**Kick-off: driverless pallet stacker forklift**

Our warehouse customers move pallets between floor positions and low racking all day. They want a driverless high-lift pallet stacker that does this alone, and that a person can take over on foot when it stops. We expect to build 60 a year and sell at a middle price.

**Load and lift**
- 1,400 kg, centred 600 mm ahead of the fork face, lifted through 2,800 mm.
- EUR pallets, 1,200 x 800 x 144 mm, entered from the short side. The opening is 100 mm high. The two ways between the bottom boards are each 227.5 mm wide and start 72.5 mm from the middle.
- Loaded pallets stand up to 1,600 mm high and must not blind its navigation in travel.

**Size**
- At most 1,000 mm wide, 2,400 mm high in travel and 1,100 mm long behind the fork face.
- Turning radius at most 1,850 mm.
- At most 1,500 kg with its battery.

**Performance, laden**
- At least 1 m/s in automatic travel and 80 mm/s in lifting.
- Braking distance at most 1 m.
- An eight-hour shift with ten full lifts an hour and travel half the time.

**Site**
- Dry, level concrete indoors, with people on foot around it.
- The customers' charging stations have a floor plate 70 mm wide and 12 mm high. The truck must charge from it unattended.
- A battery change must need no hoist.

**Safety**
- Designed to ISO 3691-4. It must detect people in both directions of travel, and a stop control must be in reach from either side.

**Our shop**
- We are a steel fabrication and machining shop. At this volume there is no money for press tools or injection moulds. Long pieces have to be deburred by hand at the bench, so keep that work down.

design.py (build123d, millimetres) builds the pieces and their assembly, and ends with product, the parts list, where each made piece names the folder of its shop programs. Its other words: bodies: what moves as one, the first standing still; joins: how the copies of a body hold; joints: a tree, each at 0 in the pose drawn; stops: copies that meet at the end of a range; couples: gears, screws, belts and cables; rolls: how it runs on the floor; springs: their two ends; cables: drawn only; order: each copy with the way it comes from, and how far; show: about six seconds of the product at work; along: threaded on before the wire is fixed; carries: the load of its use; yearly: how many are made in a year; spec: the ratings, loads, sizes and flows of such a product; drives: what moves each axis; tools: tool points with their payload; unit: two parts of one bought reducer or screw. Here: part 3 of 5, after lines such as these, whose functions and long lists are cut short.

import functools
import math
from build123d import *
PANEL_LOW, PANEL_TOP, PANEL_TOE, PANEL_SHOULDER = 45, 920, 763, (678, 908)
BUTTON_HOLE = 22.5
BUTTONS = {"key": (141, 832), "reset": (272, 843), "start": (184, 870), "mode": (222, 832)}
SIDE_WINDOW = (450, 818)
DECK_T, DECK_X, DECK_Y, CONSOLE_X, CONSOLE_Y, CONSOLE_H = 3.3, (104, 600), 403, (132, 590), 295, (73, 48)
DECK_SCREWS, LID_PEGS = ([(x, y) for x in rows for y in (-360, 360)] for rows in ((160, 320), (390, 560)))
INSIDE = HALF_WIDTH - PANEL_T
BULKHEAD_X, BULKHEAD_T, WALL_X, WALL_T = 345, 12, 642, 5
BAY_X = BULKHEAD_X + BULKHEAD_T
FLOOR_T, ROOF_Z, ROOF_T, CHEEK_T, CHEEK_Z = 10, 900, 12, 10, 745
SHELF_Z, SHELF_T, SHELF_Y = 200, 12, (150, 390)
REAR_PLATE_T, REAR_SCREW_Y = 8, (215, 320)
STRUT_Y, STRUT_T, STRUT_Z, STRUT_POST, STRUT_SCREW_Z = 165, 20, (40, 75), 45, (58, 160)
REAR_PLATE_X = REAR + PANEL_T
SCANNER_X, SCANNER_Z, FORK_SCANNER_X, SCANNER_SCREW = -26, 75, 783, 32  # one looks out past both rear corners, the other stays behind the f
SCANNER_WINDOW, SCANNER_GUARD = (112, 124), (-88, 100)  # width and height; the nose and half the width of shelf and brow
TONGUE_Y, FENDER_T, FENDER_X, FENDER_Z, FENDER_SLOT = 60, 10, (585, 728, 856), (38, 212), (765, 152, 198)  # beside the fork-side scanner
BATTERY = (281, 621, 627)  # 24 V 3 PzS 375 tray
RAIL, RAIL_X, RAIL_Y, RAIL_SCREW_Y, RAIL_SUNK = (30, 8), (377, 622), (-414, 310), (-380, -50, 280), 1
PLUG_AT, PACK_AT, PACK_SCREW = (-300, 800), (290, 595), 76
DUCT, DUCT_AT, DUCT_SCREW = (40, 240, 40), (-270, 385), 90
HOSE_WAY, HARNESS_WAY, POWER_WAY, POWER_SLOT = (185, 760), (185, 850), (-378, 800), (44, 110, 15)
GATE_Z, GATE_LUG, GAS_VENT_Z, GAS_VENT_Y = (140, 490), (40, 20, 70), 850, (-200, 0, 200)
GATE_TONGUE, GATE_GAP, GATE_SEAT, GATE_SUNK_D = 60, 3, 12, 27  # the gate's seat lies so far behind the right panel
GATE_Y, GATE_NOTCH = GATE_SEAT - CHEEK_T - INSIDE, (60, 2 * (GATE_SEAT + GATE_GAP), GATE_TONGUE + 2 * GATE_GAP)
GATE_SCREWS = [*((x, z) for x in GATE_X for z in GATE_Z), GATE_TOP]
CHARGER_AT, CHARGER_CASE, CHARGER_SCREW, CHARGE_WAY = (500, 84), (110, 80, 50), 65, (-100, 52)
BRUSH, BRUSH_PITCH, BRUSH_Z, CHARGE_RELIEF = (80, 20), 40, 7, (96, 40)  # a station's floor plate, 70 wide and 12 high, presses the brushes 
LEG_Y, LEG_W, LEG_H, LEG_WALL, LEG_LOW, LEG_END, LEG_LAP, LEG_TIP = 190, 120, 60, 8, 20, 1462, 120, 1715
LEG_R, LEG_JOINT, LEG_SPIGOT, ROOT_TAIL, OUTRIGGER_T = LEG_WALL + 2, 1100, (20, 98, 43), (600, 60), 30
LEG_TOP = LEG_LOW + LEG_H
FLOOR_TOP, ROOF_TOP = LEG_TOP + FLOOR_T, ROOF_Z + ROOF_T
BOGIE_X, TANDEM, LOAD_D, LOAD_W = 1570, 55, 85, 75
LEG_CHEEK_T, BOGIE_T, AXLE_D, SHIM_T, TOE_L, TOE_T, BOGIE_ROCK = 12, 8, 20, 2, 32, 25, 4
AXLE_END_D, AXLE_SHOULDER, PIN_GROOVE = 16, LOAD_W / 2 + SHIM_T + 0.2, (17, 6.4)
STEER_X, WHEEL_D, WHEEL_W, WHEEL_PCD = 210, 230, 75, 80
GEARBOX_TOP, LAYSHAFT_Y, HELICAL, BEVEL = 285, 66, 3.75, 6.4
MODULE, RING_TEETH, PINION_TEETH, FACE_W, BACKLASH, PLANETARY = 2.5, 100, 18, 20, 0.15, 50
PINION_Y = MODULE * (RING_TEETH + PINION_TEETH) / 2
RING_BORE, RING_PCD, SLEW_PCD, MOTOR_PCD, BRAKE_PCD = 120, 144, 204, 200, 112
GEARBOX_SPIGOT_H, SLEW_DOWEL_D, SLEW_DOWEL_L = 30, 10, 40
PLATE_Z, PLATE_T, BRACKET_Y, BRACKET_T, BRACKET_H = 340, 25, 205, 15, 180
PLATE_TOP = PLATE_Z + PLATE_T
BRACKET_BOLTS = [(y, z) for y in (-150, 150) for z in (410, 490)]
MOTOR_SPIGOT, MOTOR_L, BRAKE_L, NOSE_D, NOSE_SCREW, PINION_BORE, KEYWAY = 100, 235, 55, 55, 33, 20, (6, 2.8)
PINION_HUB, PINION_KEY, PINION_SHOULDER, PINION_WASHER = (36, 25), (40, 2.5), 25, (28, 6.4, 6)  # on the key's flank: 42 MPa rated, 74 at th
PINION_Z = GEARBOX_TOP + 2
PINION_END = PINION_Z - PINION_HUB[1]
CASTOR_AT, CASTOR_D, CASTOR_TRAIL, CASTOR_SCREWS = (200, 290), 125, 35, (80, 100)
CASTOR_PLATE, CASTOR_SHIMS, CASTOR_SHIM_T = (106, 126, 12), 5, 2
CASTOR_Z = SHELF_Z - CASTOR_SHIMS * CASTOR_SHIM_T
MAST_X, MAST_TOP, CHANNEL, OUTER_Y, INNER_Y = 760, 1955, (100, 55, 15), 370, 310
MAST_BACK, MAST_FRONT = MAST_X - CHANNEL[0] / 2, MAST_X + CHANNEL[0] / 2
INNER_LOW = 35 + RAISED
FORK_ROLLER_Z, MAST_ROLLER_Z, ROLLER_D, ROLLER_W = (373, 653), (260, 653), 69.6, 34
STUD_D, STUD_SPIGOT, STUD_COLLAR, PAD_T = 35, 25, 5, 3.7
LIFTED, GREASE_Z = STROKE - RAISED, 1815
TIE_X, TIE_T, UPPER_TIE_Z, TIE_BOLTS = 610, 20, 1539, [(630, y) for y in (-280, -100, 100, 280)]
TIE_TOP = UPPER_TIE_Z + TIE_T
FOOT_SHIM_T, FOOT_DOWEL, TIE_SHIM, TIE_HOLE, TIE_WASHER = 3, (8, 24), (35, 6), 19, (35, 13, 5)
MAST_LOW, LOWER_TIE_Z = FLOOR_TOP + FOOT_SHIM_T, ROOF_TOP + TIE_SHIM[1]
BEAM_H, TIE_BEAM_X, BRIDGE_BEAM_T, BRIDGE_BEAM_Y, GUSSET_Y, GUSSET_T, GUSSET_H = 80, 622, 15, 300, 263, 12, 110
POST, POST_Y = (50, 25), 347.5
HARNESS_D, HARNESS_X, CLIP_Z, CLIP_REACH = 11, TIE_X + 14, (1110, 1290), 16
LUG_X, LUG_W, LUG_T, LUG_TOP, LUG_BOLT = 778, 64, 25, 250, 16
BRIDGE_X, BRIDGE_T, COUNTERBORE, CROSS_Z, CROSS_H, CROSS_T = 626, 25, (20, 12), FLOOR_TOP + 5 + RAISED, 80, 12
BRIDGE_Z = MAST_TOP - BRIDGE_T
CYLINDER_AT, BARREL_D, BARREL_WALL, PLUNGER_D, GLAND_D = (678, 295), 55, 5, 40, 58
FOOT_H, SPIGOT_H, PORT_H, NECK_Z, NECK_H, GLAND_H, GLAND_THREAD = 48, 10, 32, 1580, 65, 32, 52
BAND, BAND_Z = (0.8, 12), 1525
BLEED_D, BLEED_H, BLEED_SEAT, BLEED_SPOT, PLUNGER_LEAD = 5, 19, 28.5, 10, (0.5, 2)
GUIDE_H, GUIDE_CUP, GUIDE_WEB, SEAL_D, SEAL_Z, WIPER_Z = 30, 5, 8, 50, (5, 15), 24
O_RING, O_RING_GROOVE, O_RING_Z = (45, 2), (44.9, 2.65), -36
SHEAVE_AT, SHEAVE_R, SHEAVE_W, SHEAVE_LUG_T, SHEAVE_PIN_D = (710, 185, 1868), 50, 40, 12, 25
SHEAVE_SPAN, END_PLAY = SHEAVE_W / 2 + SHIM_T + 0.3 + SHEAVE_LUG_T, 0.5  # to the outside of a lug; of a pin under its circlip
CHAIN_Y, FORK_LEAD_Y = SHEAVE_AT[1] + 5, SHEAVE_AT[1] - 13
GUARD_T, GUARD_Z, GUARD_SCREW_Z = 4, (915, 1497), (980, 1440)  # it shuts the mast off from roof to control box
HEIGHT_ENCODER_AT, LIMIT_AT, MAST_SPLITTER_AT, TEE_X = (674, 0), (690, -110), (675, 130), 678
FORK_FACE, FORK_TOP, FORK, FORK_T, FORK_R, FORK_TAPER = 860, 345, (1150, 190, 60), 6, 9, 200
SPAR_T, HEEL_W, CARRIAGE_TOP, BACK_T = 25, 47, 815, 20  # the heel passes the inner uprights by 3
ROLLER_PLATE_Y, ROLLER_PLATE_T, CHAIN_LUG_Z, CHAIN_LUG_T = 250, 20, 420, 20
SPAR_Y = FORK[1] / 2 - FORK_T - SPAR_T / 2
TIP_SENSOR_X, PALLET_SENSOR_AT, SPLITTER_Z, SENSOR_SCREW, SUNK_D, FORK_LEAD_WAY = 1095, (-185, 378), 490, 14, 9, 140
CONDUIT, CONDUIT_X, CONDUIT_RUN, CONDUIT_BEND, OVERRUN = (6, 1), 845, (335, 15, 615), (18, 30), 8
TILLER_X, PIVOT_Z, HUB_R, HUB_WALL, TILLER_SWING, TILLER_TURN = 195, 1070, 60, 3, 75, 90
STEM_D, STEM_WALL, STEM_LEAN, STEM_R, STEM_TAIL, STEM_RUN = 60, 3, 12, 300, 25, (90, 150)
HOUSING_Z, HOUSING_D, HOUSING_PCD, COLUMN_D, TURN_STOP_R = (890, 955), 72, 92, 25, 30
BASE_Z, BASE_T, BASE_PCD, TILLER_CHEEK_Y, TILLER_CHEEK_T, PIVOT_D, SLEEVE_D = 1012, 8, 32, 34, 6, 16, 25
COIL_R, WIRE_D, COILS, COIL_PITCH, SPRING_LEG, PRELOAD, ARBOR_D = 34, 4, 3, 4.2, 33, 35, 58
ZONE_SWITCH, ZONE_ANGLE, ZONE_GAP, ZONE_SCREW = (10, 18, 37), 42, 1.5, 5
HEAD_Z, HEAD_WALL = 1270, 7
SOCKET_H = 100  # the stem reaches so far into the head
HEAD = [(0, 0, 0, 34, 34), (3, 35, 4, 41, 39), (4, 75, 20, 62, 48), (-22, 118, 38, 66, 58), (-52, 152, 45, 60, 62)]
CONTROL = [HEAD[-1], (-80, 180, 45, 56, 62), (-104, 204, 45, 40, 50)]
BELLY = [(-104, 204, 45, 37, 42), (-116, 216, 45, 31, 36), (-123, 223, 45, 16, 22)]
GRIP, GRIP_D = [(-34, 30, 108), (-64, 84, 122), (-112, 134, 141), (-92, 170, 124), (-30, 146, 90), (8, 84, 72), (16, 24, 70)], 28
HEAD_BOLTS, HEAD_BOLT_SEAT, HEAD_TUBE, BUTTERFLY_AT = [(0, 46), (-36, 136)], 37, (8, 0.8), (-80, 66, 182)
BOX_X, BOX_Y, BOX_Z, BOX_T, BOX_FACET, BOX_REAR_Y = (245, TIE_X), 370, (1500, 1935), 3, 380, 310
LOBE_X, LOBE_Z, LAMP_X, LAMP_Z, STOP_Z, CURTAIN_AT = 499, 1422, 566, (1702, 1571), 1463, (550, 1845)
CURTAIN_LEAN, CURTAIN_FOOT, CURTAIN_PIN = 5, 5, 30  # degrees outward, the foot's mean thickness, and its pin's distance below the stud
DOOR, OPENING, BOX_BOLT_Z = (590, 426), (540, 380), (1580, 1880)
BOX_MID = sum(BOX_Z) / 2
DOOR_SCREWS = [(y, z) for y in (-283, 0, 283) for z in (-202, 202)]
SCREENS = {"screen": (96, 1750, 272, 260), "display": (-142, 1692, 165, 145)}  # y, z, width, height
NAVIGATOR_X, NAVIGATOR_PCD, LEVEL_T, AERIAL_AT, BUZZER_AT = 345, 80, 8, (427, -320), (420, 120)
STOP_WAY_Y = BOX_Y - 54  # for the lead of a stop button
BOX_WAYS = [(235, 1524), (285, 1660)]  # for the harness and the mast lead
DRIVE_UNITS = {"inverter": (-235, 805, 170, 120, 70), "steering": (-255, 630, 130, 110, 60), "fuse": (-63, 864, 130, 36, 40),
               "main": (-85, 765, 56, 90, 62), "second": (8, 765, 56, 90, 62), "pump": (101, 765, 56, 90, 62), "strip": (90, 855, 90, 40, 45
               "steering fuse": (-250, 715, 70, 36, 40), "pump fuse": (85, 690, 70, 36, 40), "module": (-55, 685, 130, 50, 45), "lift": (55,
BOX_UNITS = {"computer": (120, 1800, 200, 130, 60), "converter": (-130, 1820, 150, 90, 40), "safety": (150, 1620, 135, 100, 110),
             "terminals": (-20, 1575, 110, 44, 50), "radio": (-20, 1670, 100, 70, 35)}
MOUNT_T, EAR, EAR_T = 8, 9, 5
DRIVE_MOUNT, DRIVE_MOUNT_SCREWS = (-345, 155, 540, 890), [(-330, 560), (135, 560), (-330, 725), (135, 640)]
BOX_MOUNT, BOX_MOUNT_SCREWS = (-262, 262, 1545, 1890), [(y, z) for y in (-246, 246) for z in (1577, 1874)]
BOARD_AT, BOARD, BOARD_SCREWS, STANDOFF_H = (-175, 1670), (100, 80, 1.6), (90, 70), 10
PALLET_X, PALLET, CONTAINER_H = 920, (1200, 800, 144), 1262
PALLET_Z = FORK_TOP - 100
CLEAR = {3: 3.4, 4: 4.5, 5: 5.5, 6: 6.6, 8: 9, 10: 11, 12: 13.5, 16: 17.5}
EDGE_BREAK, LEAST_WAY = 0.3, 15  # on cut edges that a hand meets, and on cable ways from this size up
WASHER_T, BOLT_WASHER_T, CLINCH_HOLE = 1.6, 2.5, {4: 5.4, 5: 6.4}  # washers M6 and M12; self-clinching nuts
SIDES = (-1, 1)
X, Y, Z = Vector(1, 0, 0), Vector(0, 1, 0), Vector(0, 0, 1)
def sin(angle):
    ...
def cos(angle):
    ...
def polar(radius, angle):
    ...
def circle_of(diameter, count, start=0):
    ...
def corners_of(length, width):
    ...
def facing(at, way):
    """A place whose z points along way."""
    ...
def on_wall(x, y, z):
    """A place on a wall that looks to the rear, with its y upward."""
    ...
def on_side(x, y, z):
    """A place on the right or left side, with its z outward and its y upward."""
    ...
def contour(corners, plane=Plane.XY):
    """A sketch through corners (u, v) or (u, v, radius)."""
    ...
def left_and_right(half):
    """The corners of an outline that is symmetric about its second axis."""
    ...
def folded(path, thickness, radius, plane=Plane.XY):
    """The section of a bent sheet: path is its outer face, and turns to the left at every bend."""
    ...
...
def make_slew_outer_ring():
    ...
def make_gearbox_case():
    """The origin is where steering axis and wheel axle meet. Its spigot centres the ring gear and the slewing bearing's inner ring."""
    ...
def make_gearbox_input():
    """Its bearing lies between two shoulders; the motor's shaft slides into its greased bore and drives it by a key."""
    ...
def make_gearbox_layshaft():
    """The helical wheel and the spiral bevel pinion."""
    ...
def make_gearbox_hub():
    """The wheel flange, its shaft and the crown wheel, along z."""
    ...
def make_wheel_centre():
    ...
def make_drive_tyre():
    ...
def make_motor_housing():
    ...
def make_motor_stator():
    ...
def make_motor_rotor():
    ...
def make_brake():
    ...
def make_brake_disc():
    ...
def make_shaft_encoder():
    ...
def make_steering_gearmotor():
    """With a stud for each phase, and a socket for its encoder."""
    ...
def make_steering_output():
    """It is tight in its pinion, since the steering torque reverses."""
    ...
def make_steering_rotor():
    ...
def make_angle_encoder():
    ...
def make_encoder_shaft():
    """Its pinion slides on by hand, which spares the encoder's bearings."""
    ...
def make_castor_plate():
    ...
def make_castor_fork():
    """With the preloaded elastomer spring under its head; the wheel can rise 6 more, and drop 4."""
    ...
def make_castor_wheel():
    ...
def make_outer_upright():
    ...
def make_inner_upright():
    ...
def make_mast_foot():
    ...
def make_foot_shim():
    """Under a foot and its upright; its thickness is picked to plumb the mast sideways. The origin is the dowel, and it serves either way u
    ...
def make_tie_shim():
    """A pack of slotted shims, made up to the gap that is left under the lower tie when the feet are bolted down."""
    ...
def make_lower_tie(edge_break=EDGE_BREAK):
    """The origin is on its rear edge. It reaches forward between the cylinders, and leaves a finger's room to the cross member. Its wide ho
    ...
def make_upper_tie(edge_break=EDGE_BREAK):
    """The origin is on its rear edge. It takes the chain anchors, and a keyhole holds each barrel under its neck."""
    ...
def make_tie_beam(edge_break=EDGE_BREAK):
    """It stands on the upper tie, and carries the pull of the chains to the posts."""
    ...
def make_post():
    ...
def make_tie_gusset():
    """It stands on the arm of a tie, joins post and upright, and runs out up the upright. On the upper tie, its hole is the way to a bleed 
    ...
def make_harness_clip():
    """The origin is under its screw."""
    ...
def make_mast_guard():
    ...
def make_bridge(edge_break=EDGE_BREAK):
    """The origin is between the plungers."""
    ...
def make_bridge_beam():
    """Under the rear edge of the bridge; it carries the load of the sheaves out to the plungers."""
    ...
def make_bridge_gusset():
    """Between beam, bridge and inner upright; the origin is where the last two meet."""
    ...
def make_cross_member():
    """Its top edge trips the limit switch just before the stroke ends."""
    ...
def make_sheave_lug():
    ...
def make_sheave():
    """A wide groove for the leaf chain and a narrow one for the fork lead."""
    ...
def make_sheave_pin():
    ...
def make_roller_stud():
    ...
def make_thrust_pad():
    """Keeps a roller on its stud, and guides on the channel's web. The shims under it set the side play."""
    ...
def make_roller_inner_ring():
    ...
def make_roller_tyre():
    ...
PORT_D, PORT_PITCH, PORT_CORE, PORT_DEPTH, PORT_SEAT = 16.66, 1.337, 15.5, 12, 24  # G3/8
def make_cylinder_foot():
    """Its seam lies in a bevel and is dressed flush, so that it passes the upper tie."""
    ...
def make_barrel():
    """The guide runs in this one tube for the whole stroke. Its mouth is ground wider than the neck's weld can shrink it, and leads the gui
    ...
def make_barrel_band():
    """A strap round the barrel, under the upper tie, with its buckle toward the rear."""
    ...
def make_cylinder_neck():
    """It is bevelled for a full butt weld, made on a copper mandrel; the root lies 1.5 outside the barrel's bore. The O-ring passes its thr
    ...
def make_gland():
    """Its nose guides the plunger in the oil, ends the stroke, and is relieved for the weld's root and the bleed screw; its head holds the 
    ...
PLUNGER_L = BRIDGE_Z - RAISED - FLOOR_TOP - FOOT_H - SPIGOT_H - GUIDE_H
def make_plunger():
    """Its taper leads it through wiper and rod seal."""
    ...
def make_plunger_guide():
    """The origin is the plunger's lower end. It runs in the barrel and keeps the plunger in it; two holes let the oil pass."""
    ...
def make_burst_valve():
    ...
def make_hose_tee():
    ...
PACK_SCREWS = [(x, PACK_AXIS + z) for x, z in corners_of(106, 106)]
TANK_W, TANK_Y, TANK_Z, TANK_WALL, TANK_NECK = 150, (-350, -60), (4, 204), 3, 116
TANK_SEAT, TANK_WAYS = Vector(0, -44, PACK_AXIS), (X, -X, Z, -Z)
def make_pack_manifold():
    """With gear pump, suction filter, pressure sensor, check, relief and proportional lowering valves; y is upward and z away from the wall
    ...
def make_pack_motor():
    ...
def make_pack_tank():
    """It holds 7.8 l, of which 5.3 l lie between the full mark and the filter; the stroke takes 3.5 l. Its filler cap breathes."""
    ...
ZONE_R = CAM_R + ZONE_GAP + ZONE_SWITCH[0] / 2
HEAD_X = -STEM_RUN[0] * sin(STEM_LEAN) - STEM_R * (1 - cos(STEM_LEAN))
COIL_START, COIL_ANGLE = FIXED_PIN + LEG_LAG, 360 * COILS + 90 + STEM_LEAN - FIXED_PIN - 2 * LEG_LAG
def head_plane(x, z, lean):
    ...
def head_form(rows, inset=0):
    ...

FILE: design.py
@functools.cache
def head_half(side):
    """A half shell with its loop grip; the origin is on the stem's axis, at the foot of the head."""
    with BuildPart() as grip:
        with BuildLine() as loop:
            path = Spline(*((x, side * y, z) for x, y, z in GRIP))
        with BuildSketch(Plane(path @ 0, z_dir=path % 0)):
            Circle(GRIP_D / 2)
        sweep(path=loop.line)
    with BuildPart() as half:
        add(head_form(HEAD))
        depth, width = HEAD[-1][3:]
        with BuildSketch(head_plane(*HEAD[-1][:3]).offset(1)):  # the seam under the switch unit
            Rectangle(3 * depth, 3 * width)
            RectangleRounded(2 * depth - 3, 2 * width - 3, 0.7 * depth - 1, mode=Mode.SUBTRACT)
        extrude(amount=-3, mode=Mode.SUBTRACT)
        add(grip.part)
        add(head_form(HEAD, HEAD_WALL) & Pos(0, 0, SOCKET_H + 200) * Box(400, 400, 400, mode=Mode.PRIVATE), mode=Mode.SUBTRACT)
        x, z = HEAD_BOLTS[1]
        Boss(20, 20, 58, side * Y, (x, 0, z))
        Bore(STEM_D + 0.4, -1, SOCKET_H + 1)
        split(bisect_by=Plane((0, 0, 0), z_dir=side * Y))
        for x, z in HEAD_BOLTS:
            Bore(HEAD_TUBE[0] + 0.4, 0, 70, side * Y, (x, 0, z))
            with BuildSketch(Plane((x, side * HEAD_BOLT_SEAT, z), x_dir=X, z_dir=side * Y)):
                Circle(6) if side < 0 else RegularPolygon(5.2, 6, major_radius=False)
            extrude(amount=35, mode=Mode.SUBTRACT)
    return half.part


def make_right_head():
    return head_half(-1)


def make_left_head():
    return head_half(1)


def make_head_tube():
    """Takes the clamp force of a head bolt off the plastic."""
    return ring(HEAD_TUBE[0], HEAD_TUBE[0] - 2 * HEAD_TUBE[1], 2 * HEAD_BOLT_SEAT)


def make_tiller_control():
    """The switch unit with lift, lower and horn keys. Its tongue is bolted into the head."""
    with BuildPart() as unit:
        add(head_form(CONTROL))
        with Locations(head_plane(*CONTROL[0][:3]).location):
            Block(60, 40, (-40, 1), 4)
            for y in (-28, 0, 28):
                Block((50, 61), (y - 10, y + 10), (14, 36), 2)
        Boss(30, -BUTTERFLY_AT[1], BUTTERFLY_AT[1], Y, (BUTTERFLY_AT[0], 0, BUTTERFLY_AT[2]))
        holes(HEAD_TUBE[0] + 0.2, [HEAD_BOLTS[1]], Y)
    return unit.part


def make_butterfly():
    with BuildPart() as wing:
        with BuildSketch():
            Ellipse(28, 12)
        extrude(amount=34)
        fillet(wing.edges().sort_by(Axis.Z)[-1], 4)
    return wing.part


def make_belly_button():
    return head_form(BELLY)


def make_turn_sensor():
    with BuildPart() as case:
        Boss(48, -28, -4)
        Block(14, 2 * TURN_STOP_R + 12, (-8, 0), 5)
        Bore(40, -4, 0)
        Bore(33.1, -28, 0)
        Boss(12, 22, 36, X, (0, 0, -18))
        holes(CLEAR[4], circle_of(2 * TURN_STOP_R, 2, 90))
    return case.part


# ---------------------------------------------------------------- control box; the origin is the middle of its front wall

BOX_H, BOX_L = BOX_Z[1] - BOX_Z[0], BOX_X[1] - BOX_X[0]


def pod_screws(side):
    return [(LAMP_X + k * 28, side * (BOX_Y - 72)) for k in SIDES]


def make_box_frame():
    """Roof, front wall and floor."""
    facet, side = BOX_FACET - BOX_X[1], BOX_Y - BOX_T
    with BuildPart() as frame:
        extrude(folded([(BOX_T - BOX_L, -BOX_H / 2), (0, -BOX_H / 2), (0, BOX_H / 2), (BOX_T - BOX_L, BOX_H / 2)], BOX_T, BOX_T, Plane.XZ), side, both=True)
        add(box_wrap_blank(), mode=Mode.SUBTRACT)
        for way in SIDES:
            extrude(contour([(facet, way * (BOX_Y - 1)), (-BOX_L, way * (BOX_REAR_Y - 1)), (-BOX_L, way * BOX_Y)]), BOX_H, both=True, mode=Mode.SUBTRACT)
        holes(CLEAR[8], [(way * POST_Y, z - BOX_MID) for way in SIDES for z in BOX_BOLT_Z], X, 5)
        holes(CLEAR[6], [(y, z - BOX_MID) for y, z in BOX_MOUNT_SCREWS], X, 5)
        holes(24, [(y, z - BOX_MID) for y, z in BOX_WAYS], X, 5)
        roof = [(CLEAR[5], NAVIGATOR_X + x, y) for x, y in circle_of(NAVIGATOR_PCD, 3)] + [(22, NAVIGATOR_X, 0), (12.5, *AERIAL_AT)]
        floor = [(BUTTON_HOLE, *BUZZER_AT)] + [(12, LAMP_X, way * STOP_WAY_Y) for way in SIDES] + [(CLINCH_HOLE[4], *p) for way in SIDES for p in pod_screws(way)]
        for way, places in ((1, roof), (-1, floor)):
            for d, x, y in places:
                Bore(d, BOX_H / 2 - 5, BOX_H / 2, way * Z, (x - BOX_X[1], y, 0))
    return frame.part


def box_wrap_blank():
    facet = BOX_FACET - BOX_X[1]
    with BuildPart() as wrap:
        extrude(folded([(0, BOX_Y), (facet, BOX_Y), (-BOX_L, BOX_REAR_Y), (-BOX_L, -BOX_REAR_Y), (facet, -BOX_Y), (0, -BOX_Y)], BOX_T, BOX_T), BOX_H / 2, both=True)
    return wrap.part


def make_box_wrap(edge_break=EDGE_BREAK):
    """Sides and rear, with a lobe for each stop button."""
    with BuildPart() as wrap:
        add(box_wrap_blank())
        start, low = LOBE_X - BOX_X[1], LOBE_Z - BOX_MID
        for side in SIDES:
            extrude(contour([(start, -BOX_H / 2), (start + 38, low, 25), (0, low, 25), (0, -BOX_H / 2)], Plane.XZ.offset(side * (BOX_Y - BOX_T / 2))), BOX_T / 2, both=True)
        with BuildSketch(Plane.YZ.offset(-BOX_L)):
            RectangleRounded(*OPENING, 15)
            with Locations(*DOOR_SCREWS):
                Circle(CLINCH_HOLE[5] / 2)
        extrude(amount=BOX_T, mode=Mode.SUBTRACT)
        holes(12.5, [(x - BOX_X[1], z - BOX_MID) for x, z in [CURTAIN_AT] + [(LAMP_X, z) for z in LAMP_Z]], Y, BOX_Y)
        holes(5, [(CURTAIN_AT[0] - BOX_X[1], CURTAIN_AT[1] - CURTAIN_PIN - BOX_MID)], Y, BOX_Y)
        holes(BUTTON_HOLE, [(LAMP_X - BOX_X[1], STOP_Z - BOX_MID)], Y, BOX_Y)
        break_edges(wrap, BOX_T, edge_break)
    return wrap.part


def screen_screws(width, height):
    return corners_of(width - 14, height - 14)


def make_box_door(edge_break=EDGE_BREAK):
    with BuildPart() as door:
        Block(*DOOR, (0, BOX_T), 10)
        holes(CLEAR[5], DOOR_SCREWS)
        for y, z, width, height in SCREENS.values():
            with Locations((-y, z - BOX_MID)):
                Block(width - 30, height - 30, (0, BOX_T), 3, mode=Mode.SUBTRACT)
                holes(CLEAR[4], screen_screws(width, height))
        break_edges(door, BOX_T, edge_break)
    return door.part


def make_stop_pod():
    """Covers the contact block of a stop button, under the floor of the box; z points outward."""
    top = BOX_Z[0] - STOP_Z
    with BuildPart() as pod:
        extrude(contour(left_and_right([(24, -30, 16), (24, top)])), -62)
        Block(72, (top - 4, top), (-78, -60))
        extrude(contour(left_and_right([(21, -27, 13), (21, top)])), -59, mode=Mode.SUBTRACT)
        with Locations(*((side * 28, 0, BOX_T - 72) for side in SIDES)):
            Bore(CLEAR[4], 0, top, Y)
    return pod.part


def make_grommet(hole, bore, wall=BOX_T):
    r = hole / 2
    with BuildPart() as grommet:
        Turned([(bore / 2, -2), (r + 2.5, -2), (r + 2.5, 0), (r, 0), (r, wall), (r + 1, wall), (r, wall + 2), (bore / 2, wall + 2)])
    return grommet.part


def make_level_plate():
    with BuildPart() as plate:
        Boss(112, 0, LEVEL_T)
        holes(CLEAR[5], circle_of(NAVIGATOR_PCD, 3))
        holes(22, [(0, 0)])
    return plate.part


def mounting_plate(limits, screws, screw, units):
    """x runs to the right side of the vehicle and y upward, from the middle of the plate."""
    y, z = sum(limits[:2]) / 2, sum(limits[2:]) / 2
    with BuildPart() as plate:
        Block(limits[1] - limits[0], limits[3] - limits[2], (0, MOUNT_T), 6)
        holes(CLEAR[screw], [(y - u, v - z) for u, v in screws])
        holes(5, [(y - u, v - z) for u, v in ear_holes(units)])
    return plate.part


def make_controller_plate():
    return mounting_plate(DRIVE_MOUNT, DRIVE_MOUNT_SCREWS, 8, DRIVE_UNITS)


def make_box_plate():
    with BuildPart() as plate:
        add(mounting_plate(BOX_MOUNT, BOX_MOUNT_SCREWS, 6, BOX_UNITS))
        holes(3, [(u - BOARD_AT[0], v + BOARD_AT[1] - BOX_MID) for u, v in corners_of(*BOARD_SCREWS)])
    return plate.part


def make_interface_board():
    with BuildPart() as board:
        Block(BOARD[0], BOARD[1], (0, BOARD[2]))
        holes(3.2, corners_of(*BOARD_SCREWS))
    return board.part


# ---------------------------------------------------------------- bought electrical units

TERMINAL_H = 12
# Studs (10 across) and sockets (14 across) on each unit's face: right, up, diameter
TERMINALS = {"inverter": [(-60, 35, 10), (60, 35, 10), (-60, -35, 10), (-30, -35, 10), (0, -35, 10), (30, 0, 14), (60, -35, 14), (0, 35, 14), (60, 0, 10)],
             "steering": [(25, 35, 10), (50, 35, 10), (-45, -35, 10), (-20, -35, 10), (5, -35, 10), (-45, -5, 14), (0, 5, 14), (-10, 35, 14)],
             "lift": [(-55, 38, 10), (-30, 38, 10), (-55, 10, 10), (-30, 10, 14), (-7, 38, 14), (13, 38, 14)],
             "fuse": [(17, 0, 10), (50, 0, 10), (-17, 0, 10), (-50, 0, 8)],
             **dict.fromkeys(("steering fuse", "pump fuse"), [(20, 0, 10), (-20, 0, 10)]),
             **dict.fromkeys(("main", "second", "pump"), [(14, 0, 10), (-14, 28, 10), (-14, -28, 8)]),
             "module": [(x, y, 8) for y in (12, -12) for x in range(-56, 57, 16)] + [(-48, 0, 8), (-32, 0, 8)],
             "strip": [(x, 0, 8) for x in range(-36, 37, 12)],
             "computer": [(x, -40, 14) for x in (-70, -35, 0, 35, 70)], "converter": [(-50, -25, 14), (50, -25, 14)],
             "safety": [(x, y, 10) for y in (-30, 30) for x in (-45, -15, 15, 45)], "terminals": [(x, 0, 8) for x in range(-42, 43, 14)],
             "radio": [(-30, 15, 14), (30, 15, 10)]}


def wall_unit(name, fins=0, barrel=False):
    """A cased unit with two ears and its terminals; z points away from the wall."""
    _, _, width, height, depth = {**DRIVE_UNITS, **BOX_UNITS}[name]
    with BuildPart() as unit:
        Block(width + 4 * EAR, min(height, 44), (0, EAR_T), 4)
        if barrel:
            Boss(width, -height / 2, 0, Y, (0, 0, width / 2 + 2))
            Block(width, height - 4, (0, 10), 3)
            Block(width - 8, (-height / 2 + 6, height / 2), (8, depth), 6)
        else:
            Block(width, height, (0, depth), 5)
        for k in range(fins):
            Block((-width / 2 + 10, width / 2 - 10), (height / 2 - 10 - 9 * k, height / 2 - 14 - 9 * k), (depth - 8, depth), mode=Mode.SUBTRACT)
        for x, y, d in TERMINALS[name]:
            Boss(d, depth - 1, depth + TERMINAL_H, at=(x, y, 0))
        holes(CLEAR[5], [(side * (width / 2 + EAR), 0) for side in SIDES])
    return unit.part


def eared_block(width, height, depth, spacing, screw):
    with BuildPart() as unit:
        Block(width, height, (0, depth), 3)
        Block(spacing + 14, 16, (0, EAR_T), 4)
        holes(CLEAR[screw], [(side * spacing / 2, 0) for side in SIDES])
    return unit.part


def make_battery_socket():
    with BuildPart() as socket:
        add(eared_block(56, 70, 30, 72, 5))
        Block(48, (-35, -5), (4, 26), mode=Mode.SUBTRACT)
    return socket.part


def make_battery_plug():
    """On the battery's leads; a hand pulls it by its bow."""
    with BuildPart() as plug:
        Block(47.8, (-35, -6), (4.1, 25.9))
        Block(56, (-105, -35), (1, 30), 3)
        Block(16, (-135, -40), (30, 72), 3)
        Block(16, (-125, -50), (36, 62), mode=Mode.SUBTRACT)
    return plug.part

def make_charging_contacts():
    """Two sprung brushes with ramps, which ride onto the floor plate of a charging station; they run between drive tyre and left leg."""
    (length, width), root, tip = BRUSH, CHARGER_CASE[2], LEG_TOP - BRUSH_Z
    with BuildPart() as collector:
        add(eared_block(*CHARGER_CASE, 2 * CHARGER_SCREW, 6))
        for side in SIDES:
            extrude(contour(left_and_right([(length / 2, root), (length / 2, tip - 8), (length / 2 - 15, tip)]), Plane.XZ.offset(side * BRUSH_PITCH / 2)), width / 2, both=True)
    return collector.part


def make_side_sensor():
    with BuildPart() as sensor:
        add(eared_block(84, 48, 25, 108, 5))
        Block(84, 48, (-CHEEK_T + 0.5, 0), 5)
        Boss(12, 25, 37)
    return sensor.part


def make_height_encoder():
    with BuildPart() as case:
        add(eared_block(60, 56, 70, 84, 5))
        Boss(10, 70, 80)
    return case.part


def make_photo_sensor():
    with BuildPart() as sensor:
        Block(44, 20, (0, 18), 3)
        with Locations(*((side * SENSOR_SCREW, 0) for side in SIDES)):
            Bore(4, 0, 12)
    return sensor.part


def make_scanner_body():
    """It looks along x."""
    with BuildPart() as body:
        Block(105, 102, (0, 64), 12)
        Block((-52.5, -34), 70, (63, 116), 5)
        with Locations(*((0, side * SCANNER_SCREW) for side in SIDES)):
            Bore(5, 0, 14)
    return body.part


def make_scanner_hood():
    with BuildPart() as hood:
        Turned([(0, 64), (30, 64), (42, 106), (43, 106), (43, 116), (0, 116)], at=(9.5, 0, 0))
    return hood.part


def make_navigator_base():
    with BuildPart() as base:
        Turned([(0, 0), (53, 0), (53, 55), (49, 80), (0, 80)])
        with Locations(*circle_of(NAVIGATOR_PCD, 3)):
            Bore(5, 0, 12)
    return base.part


def make_navigator_head():
    with BuildPart() as head:
        Turned([(0, 80), (47, 80), (43, 140), (36, 152), (0, 152)])
    return head.part


def stud_mounted(head):
    """A fitting on a hollow M12 stud."""
    with BuildPart() as fitting:
        add(head)
        Boss(12, -16, 0)
    return fitting.part


def make_lamp():
    with BuildPart() as lens:
        Block(36, 102, (0, 18), 15)
        fillet(lens.faces().sort_by(Axis.Z)[-1].edges(), 9)
    return stud_mounted(lens.part)


def make_curtain_scanner():
    """A safety scanner that looks down and a little outward, past the side panel; the pin in its wedge-shaped foot keeps it from turning."""
    lean = Plane((0, 0, CURTAIN_FOOT), x_dir=(0, -cos(CURTAIN_LEAN), sin(CURTAIN_LEAN)), z_dir=(0, sin(CURTAIN_LEAN), cos(CURTAIN_LEAN))).location
    with BuildPart() as head:
        Block(105, 102, (-20, 64), 12)
        Block((-52.5, -34), 70, (63, 116), 5)
        Turned([(0, 60), (30, 60), (30, 64), (42, 106), (43, 106), (43, 116), (0, 116)], at=(9.5, 0, 0))
    with BuildPart() as case:
        add(lean * head.part)
        split(bisect_by=Plane.XY)
        Boss(4.8, -BOX_T, 1, at=(0, -CURTAIN_PIN, 0))
    return stud_mounted(case.part)


def make_aerial():
    with BuildPart() as whip:
        Turned([(0, 0), (13, 0), (13, 22), (8, 34), (8, 222), (5, 228), (0, 228)])
    return stud_mounted(whip.part)


def make_service_socket():
    with BuildPart() as cap:
        Turned([(0, 0), (9, 0), (9, 6), (7.5, 6), (7.5, 30), (5, 32), (0, 32)])
    return stud_mounted(cap.part)


def panel_button(head):
    """A 22 mm control with its contact block."""
    with BuildPart() as button:
        Turned([(0, -42), (10, -42), (10, -16), (11, -16), (11, 0), *head])
    return button.part


def make_push_button():
    return panel_button([(14.5, 0), (14.5, 6), (11, 7), (11, 10), (0, 10)])


def make_stop_button():
    return panel_button([(14, 0), (14, 12), (20, 14), (20, 22), (14, 28), (0, 30)])


def make_screen(name):
    _, _, width, height = SCREENS[name]
    with BuildPart() as case:
        Block(width, height, (0, 6), 5)
        Block(width - 32, height - 32, (-40, 0), 4)
        Block(width - 28, height - 28, (4, 6), mode=Mode.SUBTRACT)
        Boss(14, -52, -40)
        holes(CLEAR[4], screen_screws(width, height))
    return case.part


def make_screen_glass(name):
    with BuildPart() as glass:
        Block(SCREENS[name][2] - 30, SCREENS[name][3] - 30, (4, 6))
    return glass.part


def make_standoff():
    with BuildPart() as pillar:
        with BuildSketch():
            RegularPolygon(2.75, 6, major_radius=False)
        extrude(amount=STANDOFF_H)
        Boss(3, -6, 0)
        Bore(3, STANDOFF_H - 7, STANDOFF_H)
    return pillar.part


CELL_TOP = BATTERY[2] - 40
CELLS = [(x, y) for x in (-69, 69) for y in range(-255, 256, 102)]


def make_battery_tray():
    length, width, high = BATTERY
    with BuildPart() as tray:
        Block(length, width, (0, high), 5)
        Block(length - 8, width - 8, (4, high), mode=Mode.SUBTRACT)
        holes(28, [(0, high - 24)], Y, width)
    return tray.part


def make_battery_cells():
    """Twelve cells in series, with their filler caps and links."""
    with BuildPart() as cells:
        Block(BATTERY[0] - 8, BATTERY[1] - 8, (4, CELL_TOP - 12))
        with Locations(*CELLS):
            Block(130, 98, (CELL_TOP - 12, CELL_TOP))
            Boss(30, CELL_TOP, CELL_TOP + 16)
        for x in (-69, 69):
            for k, y in enumerate(range(-204, 205, 102)):
                Block((x + (-1) ** k * 30, x + (-1) ** k * 52), (y - 40, y + 40), (CELL_TOP, CELL_TOP + 14), 8)
            Boss(20, CELL_TOP, CELL_TOP + 24, at=(x - 41, 270, 0))
        Block((-40, 120), (-296, -274), (CELL_TOP, CELL_TOP + 14), 8)
    return cells.part


# ---------------------------------------------------------------- the load

def make_pallet():
    length, width, high = PALLET
    rows = [(-width / 2, 100 - width / 2), (-72.5, 72.5), (width / 2 - 100, width / 2)]
    with BuildPart() as pallet:
        for x in ((0, 145), (length / 2 - 72.5, length / 2 + 72.5), (length - 145, length)):
            Block(x, width, (100, 122))
            for y in rows:
                Block(x, y, (22, 100))
        for y in rows:
            Block((0, length), y, (0, 22))
        for y in ((-400, -255), (-214, -114), (-72.5, 72.5), (114, 214), (255, 400)):
            Block((0, length), y, (122, high))
    return pallet.part


def make_container_frame():
    length, width, _ = PALLET
    with BuildPart() as frame:
        Block((0, length), width, (0, CONTAINER_H))
        Block((25, length), width - 50, (25, CONTAINER_H), mode=Mode.SUBTRACT)
        for z in ((25, CONTAINER_H / 2 - 12), (CONTAINER_H / 2 + 12, CONTAINER_H - 22)):
            Block((32, length - 50), width, z, mode=Mode.SUBTRACT)
            Block((0, 25), width - 64, z, mode=Mode.SUBTRACT)
    return frame.part


def make_container_walls():
    length, width, _ = PALLET
    with BuildPart() as walls:
        Block((25, length - 5), width - 50, (25, CONTAINER_H - 2))
        Block((29, length), width - 58, (25, CONTAINER_H), mode=Mode.SUBTRACT)
        for side in SIDES:
            for z in ((25, CONTAINER_H / 2 - 12), (CONTAINER_H / 2 + 12, CONTAINER_H - 22)):
                Block((32, length - 50), (side * (width / 2 - 25), side * (width / 2 - 4)), z)
    return walls.part


def make_goods():
    """Folded white sacks, which stand over the container's rim."""
    with BuildPart() as goods:
        extrude(contour([(40, 25), (1180, 25), (1180, 1000, 20), (1150, 1240, 30), (640, 1285), (400, 1335, 100), (275, 1445, 10), (205, 1385), (125, 1385, 20),
                         (100, 1260), (40, 1230)], Plane.XZ), 300, both=True)
    return goods.part


# ---------------------------------------------------------------- places; of a pair, the right one comes first

AXLE_Z, LOAD_Z = WHEEL_D / 2, LOAD_D / 2
GEARBOX, HUB = Pos(STEER_X, 0, AXLE_Z), Pos(STEER_X, 0, AXLE_Z) * Rot(-90, 0, 0)
MOTOR, BRAKE = Pos(STEER_X, 0, PLATE_TOP), Pos(STEER_X, 0, PLATE_TOP + MOTOR_L)
PIVOT, HEAD_AT = Pos(TILLER_X, 0, PIVOT_Z), Pos(TILLER_X + HEAD_X, 0, HEAD_Z)
PACK, BOX = on_wall(BULKHEAD_X, *PACK_AT), Pos(BOX_X[1], 0, BOX_MID)
DRIVE_FACE, BOX_FACE = BULKHEAD_X - MOUNT_T, BOX_X[1] - BOX_T - MOUNT_T
LOAD_AT = Pos(PALLET_X, 0, PALLET_Z + PALLET[2])
LOAD_WHEELS = [(BOGIE_X + end * TANDEM, side * LEG_Y, LOAD_Z) for side in SIDES for end in SIDES]
SHEAVES = [(SHEAVE_AT[0], side * SHEAVE_AT[1], SHEAVE_AT[2]) for side in SIDES]
STUDS = [(MAST_X, side * y, z) for y, heights in ((INNER_Y, MAST_ROLLER_Z), (ROLLER_PLATE_Y, FORK_ROLLER_Z)) for side in SIDES for z in heights]
ANCHORS = [(SHEAVE_AT[0] + way * SHEAVE_R, side * CHAIN_Y, z) for way, z in ((-1, TIE_TOP), (1, CHAIN_LUG_Z + CHAIN_LUG_T)) for side in SIDES]
SCANNERS = [Pos(SCANNER_X, 0, SCANNER_Z) * Rot(0, 0, 180), Pos(FORK_SCANNER_X, 0, FLOOR_TOP)]
PINIONS = [Pos(STEER_X, side * PINION_Y, 0) * Rot(0, 0, -side * 90 + 180 / PINION_TEETH) for side in SIDES]


def pair(x, y, z):
    return [Pos(x, side * y, z) for side in SIDES]


def flipped_pair(x, y, z):
    """The right one lies upside down."""
    return [Pos(x, -y, z) * Rot(180, 0, 0), Pos(x, y, z)]


def turned_pair(x, y, z):
    """The left one is turned round."""
    return [Pos(x, -y, z), Pos(x, y, z) * Rot(0, 0, 180)]


def outward(at):
    return facing(at, Y * math.copysign(1, at[1]))


def inward(at):
    return facing(at, Y * -math.copysign(1, at[1]))


def both_faces(centres, distance):
    """Two places on the axle through each centre, which look away from it."""
    return [facing(Vector(centre) + Y * side * distance, Y * side) for centre in centres for side in SIDES]


def unit_at(name):
    return on_wall(DRIVE_FACE, *DRIVE_UNITS[name][:2]) if name in DRIVE_UNITS else on_wall(BOX_FACE, *BOX_UNITS[name][:2])


def side_buttons():
    return [on_flank(*at, -1) for at in BUTTONS.values()]


def box_fittings():
    """Lamps, curtain scanners and aerial."""
    return ([on_side(LAMP_X, side * BOX_Y, z) for z in LAMP_Z for side in SIDES] + [on_side(CURTAIN_AT[0], side * BOX_Y, CURTAIN_AT[1]) for side in SIDES]
            + [Pos(*AERIAL_AT, BOX_Z[1])])


STOP_BUTTONS = [on_side(LAMP_X, side * BOX_Y, STOP_Z) for side in SIDES]
BUZZER = facing((*BUZZER_AT, BOX_Z[0]), -Z)
PHOTO_SENSORS = [Pos(FORK_FACE + TIP_SENSOR_X, side * LEG_Y, FORK_TOP - FORK_T) * Rot(180, 0, 0) for side in SIDES] + [on_wall(FORK_FACE - BACK_T, *PALLET_SENSOR_AT)]
SIDE_SENSORS = [Plane((SIDE_WINDOW[0], side * (INSIDE - wall), SIDE_WINDOW[1]), x_dir=X, z_dir=-side * Y).location for side, wall in zip(SIDES, (GATE_SEAT, CHEEK_T))]
CHARGER = Pos(*CHARGER_AT, LEG_TOP) * Rot(180, 0, 0)
PLUG = Plane((BAY_X, *PLUG_AT), x_dir=Z, z_dir=X).location
BATTERY_Z, GLAND_Z, PLUNGER_END, CONDUIT_Z = FLOOR_TOP + RAIL[1], NECK_Z + NECK_H, BRIDGE_Z - PLUNGER_L, FORK_TOP - FORK_T - FORK_R + CONDUIT[0] / 2
CONDUIT_Y = LEG_Y - SPAR_Y - (SPAR_T + CONDUIT[0]) / 2
BRAKE_SWITCH = PIVOT * Rot(0, -ZONE_ANGLE, 0) * Plane((ZONE_R, TILLER_CHEEK_Y - TILLER_CHEEK_T / 2, 0), x_dir=X, z_dir=-Y).location
DUCT_PLACE = on_wall(BULKHEAD_X, *DUCT_AT)
CLIPS = [Plane((HARNESS_X + CLIP_REACH, POST_Y - POST[1] / 2, z), x_dir=X, z_dir=-Y).location for z in CLIP_Z]
HEIGHT_ENCODER, LIMIT_SWITCH, MAST_SPLITTER = (Pos(*at, TIE_TOP) * Rot(0, 0, 90) for at in (HEIGHT_ENCODER_AT, LIMIT_AT, MAST_SPLITTER_AT))
SPLITTERS = [on_wall(FORK_FACE - BACK_T, FORK_LEAD_Y, SPLITTER_Z), MAST_SPLITTER]
BOARD_PLACE = on_wall(BOX_FACE - STANDOFF_H, *BOARD_AT)
GUARD_SEATS = [on_wall(TIE_X - GUARD_T, side * POST_Y, z) for side in SIDES for z in GUARD_SCREW_Z]
HUB_SEATS = both_faces([(TILLER_X, 0, PIVOT_Z)], TILLER_CHEEK_Y + TILLER_CHEEK_T / 2 + 4)
DECK_SEATS = [Pos(*p, ROOF_TOP + DECK_T) for p in DECK_SCREWS]
COVER_SEATS = [on_flank(*screw) for screw in cover_screws()]
BRACKET_SEATS = [on_wall(BULKHEAD_X - BRACKET_T, *p) for p in BRACKET_BOLTS]
TIE_SEATS = [Pos(*p, LOWER_TIE_Z + TIE_T) for p in TIE_BOLTS]
BLEED_SEATS = [outward((CYLINDER_AT[0], side * (CYLINDER_AT[1] + BLEED_SEAT), NECK_Z + BLEED_H)) for side in SIDES]
SCREEN_SEATS = [on_wall(BOX_X[0] - BOX_T, y, z) * Pos(*p, 6) for y, z, *size in SCREENS.values() for p in screen_screws(*size)]


def on_washers(places, thickness=WASHER_T):
    return [place * Pos(0, 0, thickness) for place in places]


def on_ears(place, spacing):
    return [place * Pos(side * spacing / 2, 0, EAR_T) for side in SIDES]


def spring_tip(y, end):
    """The tip of a tiller spring's fixed (0) or swinging (1) leg."""
    angle = COIL_START + end * COIL_ANGLE
    tip = Vector(polar(COIL_R, angle)) + Vector(polar(SPRING_LEG, angle + (90 if end else -90)))
    return [TILLER_X + tip.X, y - end * COIL_PITCH * COIL_ANGLE / 360, PIVOT_Z + tip.Y]


def copies(shape, places):
    return [place * shape for place in places]


if __name__ == "__main__":
    assembly = Compound(children=[
        Pos(BULKHEAD_X, 0, 0) * make_bulkhead(),  # Bulkhead-1
        Pos(0, 0, LEG_TOP) * make_floor_plate(),  # Floor plate-1
        Pos(WALL_X, 0, FLOOR_TOP) * make_front_wall(),  # Front wall-1
        Pos(0, 0, ROOF_Z) * make_roof_plate(),  # Roof plate-1
        Pos(0, GATE_SEAT / 2 - INSIDE, 0) * make_cheek(),  # Cheek-1
        Pos(0, INSIDE - CHEEK_T / 2, 0) * make_side_wall(),  # Side wall-1
        *copies(make_gate_lug(), [Pos(x, GATE_SEAT + GATE_LUG[1] / 2 - INSIDE, z) * Rot(0, 90 if z > CHEEK_Z else 0, 0) for x, z in GATE_SCREWS]),  # Gate lug
        Pos(0, GATE_Y, 0) * make_battery_gate(),  # Battery gate-1
        *copies(sunk_screw(12, 25), [outward((x, GATE_Y, z)) for x, z in GATE_SCREWS]),  # Gate screw
        *copies(make_grommet(36, 28, BULKHEAD_T), [on_wall(BAY_X, *way) for way in (HOSE_WAY, HARNESS_WAY, CHARGE_WAY)]),  # Bulkhead grommet
        on_wall(WALL_X + WALL_T, 0, HOSE_WAY[1]) * make_grommet(36, 28, WALL_T),  # Wall grommet-1
        Pos(HARNESS_X, BOX_WAYS[0][0], ROOF_Z) * make_grommet(24, 16, ROOF_T),  # Plate grommet-1
        on_wall(BAY_X, *POWER_WAY) * make_edge_trim(),  # Edge trim-1
        *copies(make_sill(), pair(BAY_X, INSIDE - CHEEK_T / 2, PANEL_LOW)),  # Sill
        *copies(make_outrigger(), flipped_pair(*CYLINDER_AT, LEG_TOP - OUTRIGGER_T / 2)),  # Outrigger
        *copies(make_castor_shelf(), flipped_pair(*CASTOR_AT, SHELF_Z + SHELF_T / 2)),  # Castor shelf
        *copies(make_shelf_gusset(), pair(BULKHEAD_X, SHELF_Y[1] - 12, SHELF_Z + SHELF_T)),  # Shelf gusset
        *copies(make_bumper_strut(), pair(0, STRUT_Y, 0)),  # Bumper strut
        *copies(make_scanner_fender(), pair(0, TONGUE_Y + FENDER_T / 2, 0)),  # Scanner fender
        *copies(make_leg_root(), pair(LEG_JOINT, LEG_Y, LEG_LOW + LEG_H / 2)),  # Leg root
        *copies(make_leg(), pair(LEG_JOINT, LEG_Y, LEG_LOW + LEG_H / 2)),  # Leg
        *copies(make_leg_cheek(), [Pos(BOGIE_X, side * LEG_Y + k * (LEG_W - LEG_CHEEK_T) / 2, LOAD_Z) for side in SIDES for k in SIDES]),  # Leg cheek
        *copies(make_toe(), pair(LEG_TIP - 4, LEG_Y, LEG_TOP - 4)),  # Toe
        *copies(make_bogie_plate(), [Pos(BOGIE_X, side * LEG_Y + k * (AXLE_SHOULDER + BOGIE_T / 2), LOAD_Z) for side in SIDES for k in SIDES]),  # Bogie plate
        *copies(make_load_axle(), [facing(at, Y) for at in LOAD_WHEELS]),  # Load axle
        *copies(make_load_wheel(), map(outward, LOAD_WHEELS)),  # Load wheel
        *copies(inner_ring(20, 47, 14), both_faces(LOAD_WHEELS, LOAD_W / 2 - 14)),  # Wheel bearing inner
        *copies(outer_ring(20, 47, 14), both_faces(LOAD_WHEELS, LOAD_W / 2 - 14)),  # Wheel bearing outer
        *copies(ring(28, 20.1, SHIM_T), both_faces(LOAD_WHEELS, LOAD_W / 2)),  # Wheel shim
        *copies(ring(26, 20.1, LOAD_W - 28, 14 - LOAD_W / 2), map(outward, LOAD_WHEELS)),  # Wheel spacer
        *copies(make_bogie_pin(), [inward((BOGIE_X, side * LEG_Y, LOAD_Z)) for side in SIDES]),  # Bogie pin
        *copies(set_screw(6, 25), [Pos(BOGIE_X, side * LEG_Y + k * (LEG_W - LEG_CHEEK_T) / 2, LOAD_Z + PIN_GROOVE[0] / 2 + 25) for side in SIDES for k in SIDES]),  # Bogie pin screw
        *copies(make_castor_shim(), [at * Pos(0, 0, k * CASTOR_SHIM_T) for at in turned_pair(*CASTOR_AT, CASTOR_Z) for k in range(CASTOR_SHIMS)]),  # Castor shim
        *copies(make_castor_plate(), pair(*CASTOR_AT, CASTOR_Z)),  # Castor plate
        *copies(make_castor_fork(), pair(*CASTOR_AT, CASTOR_Z)),  # Castor fork
        *copies(make_castor_wheel(), [outward((CASTOR_AT[0] - CASTOR_TRAIL, side * CASTOR_AT[1], CASTOR_D / 2)) for side in SIDES]),  # Castor wheel
        *copies(cap_screw(10, 35), [at * facing((*p, -CASTOR_PLATE[2]), -Z) for at in pair(*CASTOR_AT, CASTOR_Z) for p in corners_of(*CASTOR_SCREWS)]),  # Castor bolt
        Pos(REAR_PLATE_X, 0, 0) * make_rear_plate(),  # Rear plate-1
        Pos(SCANNER_X, 0, SCANNER_Z) * make_scanner_shelf(),  # Scanner shelf-1
        Pos(SCANNER_X, 0, SCANNER_Z + SCANNER_WINDOW[1] + REAR_PLATE_T) * make_scanner_brow(),  # Scanner brow-1
        *copies(button_screw(10, 25), [on_wall(REAR_PLATE_X, side * STRUT_Y, z) for side in SIDES for z in STRUT_SCREW_Z]),  # Rear plate screw
        *copies(make_scanner_body(), SCANNERS),  # Safety scanner
        *copies(make_scanner_hood(), SCANNERS),  # Scanner hood
        *copies(cap_screw(5, 20), [at * facing((0, side * SCANNER_SCREW, -t), -Z) for at, t in zip(SCANNERS, (REAR_PLATE_T, FLOOR_T)) for side in SIDES]),  # Scanner screw

        Pos(STEER_X, 0, PLATE_Z) * make_drive_plate(),  # Drive plate-1
        Pos(BULKHEAD_X, 0, PLATE_Z) * make_drive_back(),  # Drive back-1
        *copies(make_drive_gusset(), pair(BULKHEAD_X - BRACKET_T, BRACKET_Y - CHEEK_T / 2 - 1, PLATE_TOP)),  # Drive gusset
        *copies(ring(24, 13, BOLT_WASHER_T), BRACKET_SEATS),  # Bracket washer
        *copies(cap_screw(12, 30), on_washers(BRACKET_SEATS, BOLT_WASHER_T)),  # Bracket bolt
        GEARBOX * make_gearbox_case(),  # Gearbox case-1
        GEARBOX * make_gearbox_input(),  # Gearbox input-1
        GEARBOX * Pos(0, LAYSHAFT_Y, 0) * make_gearbox_layshaft(),  # Gearbox layshaft-1
        HUB * make_gearbox_hub(),  # Gearbox hub-1
        HUB * ring(62, 35, 7, 3),  # Hub seal-1
        HUB * ring(62, 35, 18, 11.95),  # Outer hub bearing-1
        HUB * ring(52, 25, 15.95, 96.05),  # Inner hub bearing-1
        *copies(ring(42, 20, 12), [GEARBOX * Pos(0, LAYSHAFT_Y, z) for z in (72.05, 116.95)]),  # Layshaft bearing
        GEARBOX * ring(47, 25, 12, 163.95),  # Input bearing-1
        HUB * make_wheel_centre(),  # Wheel centre-1
        HUB * make_drive_tyre(),  # Drive tyre-1
        *copies(cap_screw(12, 25), [HUB * facing((*p, -26), -Z) for p in circle_of(WHEEL_PCD, 6)]),  # Wheel bolt
        Pos(STEER_X, 0, GEARBOX_TOP) * make_ring_gear(),  # Ring gear-1
        Pos(STEER_X, 0, GEARBOX_TOP + FACE_W) * make_slew_inner_ring(),  # Slewing inner ring-1
        Pos(STEER_X, 0, GEARBOX_TOP + FACE_W) * make_slew_outer_ring(),  # Slewing outer ring-1
        *copies(cap_screw(8, 55), [Pos(STEER_X + x, y, GEARBOX_TOP + FACE_W + 22) for x, y in circle_of(RING_PCD, 6)]),  # Ring bolt
        *copies(cap_screw(10, 40), [MOTOR * Pos(*p) for p in circle_of(SLEW_PCD, 6)]),  # Slewing bolt
        *copies(dowel(SLEW_DOWEL_D, SLEW_DOWEL_L), [MOTOR * Pos(*p, -SLEW_DOWEL_L) for p in slew_dowels()]),  # Slewing dowel
        MOTOR * make_motor_housing(),  # Motor housing-1
        MOTOR * make_motor_stator(),  # Motor stator-1
        MOTOR * make_motor_rotor(),  # Motor rotor-1
        *copies(ring(52, 25, 14.95), [MOTOR * Pos(0, 0, z) for z in (4, 215.05)]),  # Motor bearing
        *copies(cap_screw(8, 30), [MOTOR * Pos(*p, 14) for p in circle_of(MOTOR_PCD, 4, 45)]),  # Motor bolt
        BRAKE * make_brake(),  # Brake-1
        BRAKE * make_brake_disc(),  # Brake disc-1
        *copies(cap_screw(6, 70), [BRAKE * Pos(*p, BRAKE_L) for p in circle_of(BRAKE_PCD, 3)]),  # Brake screw
        BRAKE * Pos(0, 0, BRAKE_L) * make_shaft_encoder(),  # Wheel encoder-1
        BRAKE * ring(20, 12, 26, BRAKE_L + 1),  # Wheel encoder hub-1
        *copies(cap_screw(4, 12), [BRAKE * Pos(*p, BRAKE_L + 3) for p in circle_of(76, 2, 90)]),  # Encoder screw
        MOTOR * Pos(0, -PINION_Y) * make_steering_gearmotor(),  # Steering motor-1
        MOTOR * Pos(0, -PINION_Y) * make_steering_rotor(),  # Steering rotor-1
        PINIONS[0] * Pos(0, 0, PLATE_TOP) * make_steering_output(),  # Steering output-1
        MOTOR * Pos(0, PINION_Y) * make_angle_encoder(),  # Angle encoder-1
        PINIONS[1] * Pos(0, 0, PLATE_TOP) * make_encoder_shaft(),  # Angle encoder shaft-1
        *copies(make_pinion(), [at * Pos(0, 0, PINION_Z) for at in PINIONS]),  # Pinion
        *copies(ring(*PINION_WASHER), [at * Pos(0, 0, PINION_END - PINION_WASHER[2]) for at in PINIONS]),  # Pinion washer
        *copies(cap_screw(6, 20), [at * facing((0, 0, PINION_END - PINION_WASHER[2]), -Z) for at in PINIONS]),  # Pinion screw
        *copies(cap_screw(6, 25), [MOTOR * Pos(*p, 12) for p in nose_screws()]),  # Gearhead screw

        PACK * make_pack_manifold(),  # Pump and valves-1
        PACK * make_pack_motor(),  # Pump motor-1
        PACK * make_pack_tank(),  # Oil tank-1
        *copies(cap_screw(6, 20), [PACK * facing((x, 43, z), Y) for x, z in PACK_SCREWS] + [PACK * facing(TANK_SEAT + way * (TANK_NECK / 2 + 4), way) for way in TANK_WAYS]),  # Pack screw
        *copies(cap_screw(10, 25), [PACK * Pos(side * PACK_SCREW, 0, 12) for side in SIDES]),  # Pack bolt
        Pos(TEE_X, 0, FLOOR_TOP) * make_hose_tee(),  # Hose tee-1
        *copies(cap_screw(6, 50), [Pos(TEE_X + side * 12, side * 22, FLOOR_TOP + 42) for side in SIDES]),  # Tee screw
        *copies(make_cylinder_foot(), turned_pair(*CYLINDER_AT, FLOOR_TOP)),  # Cylinder foot
        *copies(make_barrel(), pair(*CYLINDER_AT, FLOOR_TOP + FOOT_H)),  # Barrel
        *copies(make_cylinder_neck(), turned_pair(*CYLINDER_AT, NECK_Z)),  # Cylinder neck
        *copies(make_barrel_band(), pair(*CYLINDER_AT, BAND_Z)),  # Barrel band
        *copies(ring(9, BLEED_D + 0.2, 1), BLEED_SEATS),  # Bleed washer
        *copies(cap_screw(BLEED_D, 6), on_washers(BLEED_SEATS, 1)),  # Bleed screw
        *copies(ring(SEAL_D + 0.4, PLUNGER_D - 1, SEAL_Z[1] - SEAL_Z[0], SEAL_Z[0]), pair(*CYLINDER_AT, GLAND_Z)),  # Rod seal
        *copies(make_gland(), pair(*CYLINDER_AT, GLAND_Z)),  # Gland
        *copies(o_ring(*O_RING), pair(*CYLINDER_AT, GLAND_Z + O_RING_Z)),  # Gland seal
        *copies(ring(SEAL_D + 0.3, PLUNGER_D - 1, 9, WIPER_Z), pair(*CYLINDER_AT, GLAND_Z)),  # Wiper
        *copies(make_plunger(), pair(*CYLINDER_AT, BRIDGE_Z)),  # Plunger
        *copies(make_plunger_guide(), pair(*CYLINDER_AT, PLUNGER_END)),  # Plunger guide
        *copies(cap_screw(12, 25), [at * Rot(180, 0, 0) for at in pair(*CYLINDER_AT, PLUNGER_END - GUIDE_WEB)]),  # Guide screw

        *copies(make_burst_valve(), [inward((CYLINDER_AT[0], side * (CYLINDER_AT[1] - PORT_SEAT), FLOOR_TOP + PORT_H)) for side in SIDES]),  # Burst valve
        *copies(cap_screw(10, 20), [at * Rot(180, 0, 0) for at in pair(*CYLINDER_AT, LEG_TOP)]),  # Cylinder bolt
        *copies(cap_screw(12, 30), pair(*CYLINDER_AT, MAST_TOP - COUNTERBORE[1])),  # Plunger bolt

        *copies(dowel(*FOOT_DOWEL), [Pos(*p, LEG_TOP) for p in foot_holes(0)]),  # Mast dowel
        *copies(make_foot_shim(), flipped_pair(LUG_X, OUTER_Y + LUG_T / 2, FLOOR_TOP + FOOT_SHIM_T / 2)),  # Foot shim
        *copies(make_outer_upright(), turned_pair(MAST_X, OUTER_Y, MAST_LOW)),  # Outer upright
        *copies(button_screw(8, 10), [outward((MAST_X, side * OUTER_Y, GREASE_Z)) for side in SIDES]),  # Grease plug
        *copies(make_mast_foot(), pair(LUG_X, OUTER_Y + LUG_T / 2, MAST_LOW)),  # Mast foot
        Pos(TIE_X, 0, LOWER_TIE_Z) * make_lower_tie(),  # Lower tie-1
        Pos(TIE_X, 0, UPPER_TIE_Z) * make_upper_tie(),  # Upper tie-1
        Pos(TIE_BEAM_X, 0, TIE_TOP) * make_tie_beam(),  # Tie beam-1
        *copies(make_post(), pair(TIE_X, POST_Y, LOWER_TIE_Z + TIE_T)),  # Post
        *copies(make_tie_gusset(), [at for z in (LOWER_TIE_Z, UPPER_TIE_Z) for at in pair(TIE_X + POST[0], POST_Y, z + TIE_T)]),  # Tie gusset
        *copies(cap_screw(12, 35), [facing((*p, LEG_TOP), -Z) for p in foot_holes(-LUG_BOLT, LUG_BOLT)]),  # Mast bolt
        *copies(make_tie_shim(), [Pos(*p, ROOF_TOP) for p in TIE_BOLTS]),  # Tie shim
        *copies(ring(*TIE_WASHER), TIE_SEATS),  # Tie washer
        *copies(cap_screw(12, 50), on_washers(TIE_SEATS, TIE_WASHER[2])),  # Tie bolt
        *copies(make_harness_clip(), CLIPS),  # Harness clip
        *copies(cap_screw(5, 12), on_washers(CLIPS, 2)),  # Clip screw
        on_wall(TIE_X, 0, sum(GUARD_Z) / 2) * make_mast_guard(),  # Mast guard-1
        *copies(ring(12, 6.4, WASHER_T), GUARD_SEATS),  # Guard washer
        *copies(button_screw(6, 16), on_washers(GUARD_SEATS)),  # Guard screw
        *copies(make_inner_upright(), turned_pair(MAST_X, INNER_Y, INNER_LOW)),  # Inner upright
        Pos(CYLINDER_AT[0], 0, BRIDGE_Z) * make_bridge(),  # Bridge-1
        Pos(BRIDGE_X, 0, BRIDGE_Z) * make_bridge_beam(),  # Bridge beam-1
        *copies(make_bridge_gusset(), pair(MAST_BACK, GUSSET_Y, BRIDGE_Z)),  # Bridge gusset
        Pos(MAST_BACK, 0, CROSS_Z) * make_cross_member(),  # Cross member-1
        *copies(make_sheave_lug(), [Pos(x, y + k * (SHEAVE_SPAN - SHEAVE_LUG_T / 2), z) for x, y, z in SHEAVES for k in SIDES]),  # Sheave lug
        *copies(make_sheave(), map(inward, SHEAVES)),  # Sheave
        *copies(inner_ring(25, 62, 17), both_faces(SHEAVES, 3)),  # Sheave bearing inner
        *copies(outer_ring(25, 62, 17), both_faces(SHEAVES, 3)),  # Sheave bearing outer
        *copies(ring(35, 25.1, SHIM_T), both_faces(SHEAVES, SHEAVE_W / 2)),  # Sheave shim
        *copies(ring(35, 25.1, 6, -3), map(outward, SHEAVES)),  # Sheave spacer
        *copies(make_sheave_pin(), map(outward, SHEAVES)),  # Sheave pin
        *copies(circlip(23.9, 32, 1.2), [outward(at) * Pos(0, 0, SHEAVE_SPAN + END_PLAY + 0.05) for at in SHEAVES]),  # Sheave circlip
        *copies(make_roller_stud(), map(outward, STUDS)),  # Roller stud
        *copies(make_roller_inner_ring(), [outward(at) * Pos(0, 0, STUD_COLLAR) for at in STUDS]),  # Roller inner ring
        *copies(make_roller_tyre(), [outward(at) * Pos(0, 0, STUD_COLLAR) for at in STUDS]),  # Roller
        *copies(ring(42, 16.2, SHIM_T), [outward(at) * Pos(0, 0, STUD_COLLAR + ROLLER_W) for at in STUDS]),  # Pad shim
        *copies(make_thrust_pad(), [outward(at) * Pos(0, 0, STUD_COLLAR + ROLLER_W + SHIM_T) for at in STUDS]),  # Thrust pad
